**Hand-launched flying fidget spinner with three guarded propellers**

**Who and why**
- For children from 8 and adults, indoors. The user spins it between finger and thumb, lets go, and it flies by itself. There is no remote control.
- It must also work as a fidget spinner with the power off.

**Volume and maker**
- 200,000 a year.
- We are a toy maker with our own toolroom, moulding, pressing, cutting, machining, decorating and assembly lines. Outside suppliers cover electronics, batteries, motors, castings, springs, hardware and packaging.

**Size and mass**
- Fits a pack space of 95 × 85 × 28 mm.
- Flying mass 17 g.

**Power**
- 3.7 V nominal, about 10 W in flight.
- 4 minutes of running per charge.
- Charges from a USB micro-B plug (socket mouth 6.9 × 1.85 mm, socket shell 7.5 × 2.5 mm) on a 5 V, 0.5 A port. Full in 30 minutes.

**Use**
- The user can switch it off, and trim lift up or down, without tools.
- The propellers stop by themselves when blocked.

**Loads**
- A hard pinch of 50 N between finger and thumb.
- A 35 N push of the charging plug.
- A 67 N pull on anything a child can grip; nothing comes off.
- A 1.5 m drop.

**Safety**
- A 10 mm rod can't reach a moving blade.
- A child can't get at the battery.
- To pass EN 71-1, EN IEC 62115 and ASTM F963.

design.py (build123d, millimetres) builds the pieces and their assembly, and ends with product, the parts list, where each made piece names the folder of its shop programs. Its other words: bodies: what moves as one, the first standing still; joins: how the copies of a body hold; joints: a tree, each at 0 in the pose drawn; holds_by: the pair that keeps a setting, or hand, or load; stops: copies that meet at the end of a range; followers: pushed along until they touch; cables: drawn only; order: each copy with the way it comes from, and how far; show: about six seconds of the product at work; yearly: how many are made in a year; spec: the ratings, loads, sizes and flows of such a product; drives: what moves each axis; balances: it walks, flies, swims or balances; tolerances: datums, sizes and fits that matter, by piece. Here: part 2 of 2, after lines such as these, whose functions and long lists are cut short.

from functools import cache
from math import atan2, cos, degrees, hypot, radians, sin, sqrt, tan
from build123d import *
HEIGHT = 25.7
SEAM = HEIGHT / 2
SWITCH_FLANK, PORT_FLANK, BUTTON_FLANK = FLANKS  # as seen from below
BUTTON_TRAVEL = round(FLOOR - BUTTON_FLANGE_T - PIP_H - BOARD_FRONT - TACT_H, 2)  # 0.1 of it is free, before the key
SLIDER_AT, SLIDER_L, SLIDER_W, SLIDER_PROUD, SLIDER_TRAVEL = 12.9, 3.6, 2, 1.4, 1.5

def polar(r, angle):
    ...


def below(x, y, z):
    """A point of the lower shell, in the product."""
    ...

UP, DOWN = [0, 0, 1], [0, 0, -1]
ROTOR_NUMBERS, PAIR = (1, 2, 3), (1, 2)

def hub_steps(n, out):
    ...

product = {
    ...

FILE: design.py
    "order": [
        {"put": ["Lower shell-1"]},
        *hub_steps(1, DOWN),
        *[{"put": [f"Motor can-{n}", f"Motor rotor-{n}"], "from": UP, "travel": 20} for n in ROTOR_NUMBERS],
        {"put": ["Lift button-1", "Lift button-2", "Power slider-1"], "from": UP, "travel": 15},
        {"group": "board", "steps": [
            {"put": ["Board-1"]},
            *[{"put": [f"Tact switch-{n}", f"Tact switch key-{n}"], "from": DOWN, "travel": 5} for n in PAIR],
            {"put": ["Slide switch-1", "Slide switch lever-1"], "from": DOWN, "travel": 5},
            {"put": ["USB socket-1"], "from": UP, "travel": 5},
        ]},
        {"put": ["@board"], "from": UP, "travel": 20},  # down the columns; then the motors' leads are laid over its edge and soldered from above
        {"put": ["Foam pad-1"], "from": UP, "travel": 15},
        {"put": ["Cell-1"], "from": UP, "travel": 15},  # its leads are soldered first, while it lies outside the flank
        {"put": ["Foam pad-2"], "from": UP, "travel": 15},
        {"put": [f"Propeller-{n}" for n in ROTOR_NUMBERS], "from": UP, "travel": 10},
        {"group": "top", "steps": [{"put": ["Top shell-1"]}, *hub_steps(2, UP)]},
        {"put": ["@top"], "from": UP, "travel": 25},  # the toy is tested before its pegs are glued
    ],
    "show": [
        {"move": {"power": SLIDER_TRAVEL}, "seconds": 0.4},
        {"light": True, "seconds": 0.2},
        {"move": {"less lift": BUTTON_TRAVEL}, "seconds": 0.2},
        {"move": {"less lift": 0, "more lift": BUTTON_TRAVEL}, "seconds": 0.2},
        {"move": {"more lift": 0}, "seconds": 0.2},
        {"move": {"hub spin": -360, "top cap": 360}, "seconds": 1.4, "steady": True},
        {"move": {"hub spin": -1080, "top cap": 1080, **{f"rotor {n}": 3600 for n in ROTOR_NUMBERS}}, "seconds": 3.5, "steady": True},
    ],
    "spec": {"size": [83.6, 77, HEIGHT], "grams": 17, "volts": 3.7, "watts": 10, "run_hours": 0.067, "use": "toy", "drop_mm": 1500,
             "loads": [{"on": "Finger cap-2", "newtons": 50, "way": DOWN},  # a hard pinch
                       {"on": "USB socket-1", "newtons": 35, "way": below(*polar(-1, PORT_FLANK), SEAM)}]},  # the hardest push of a micro-B plug
}
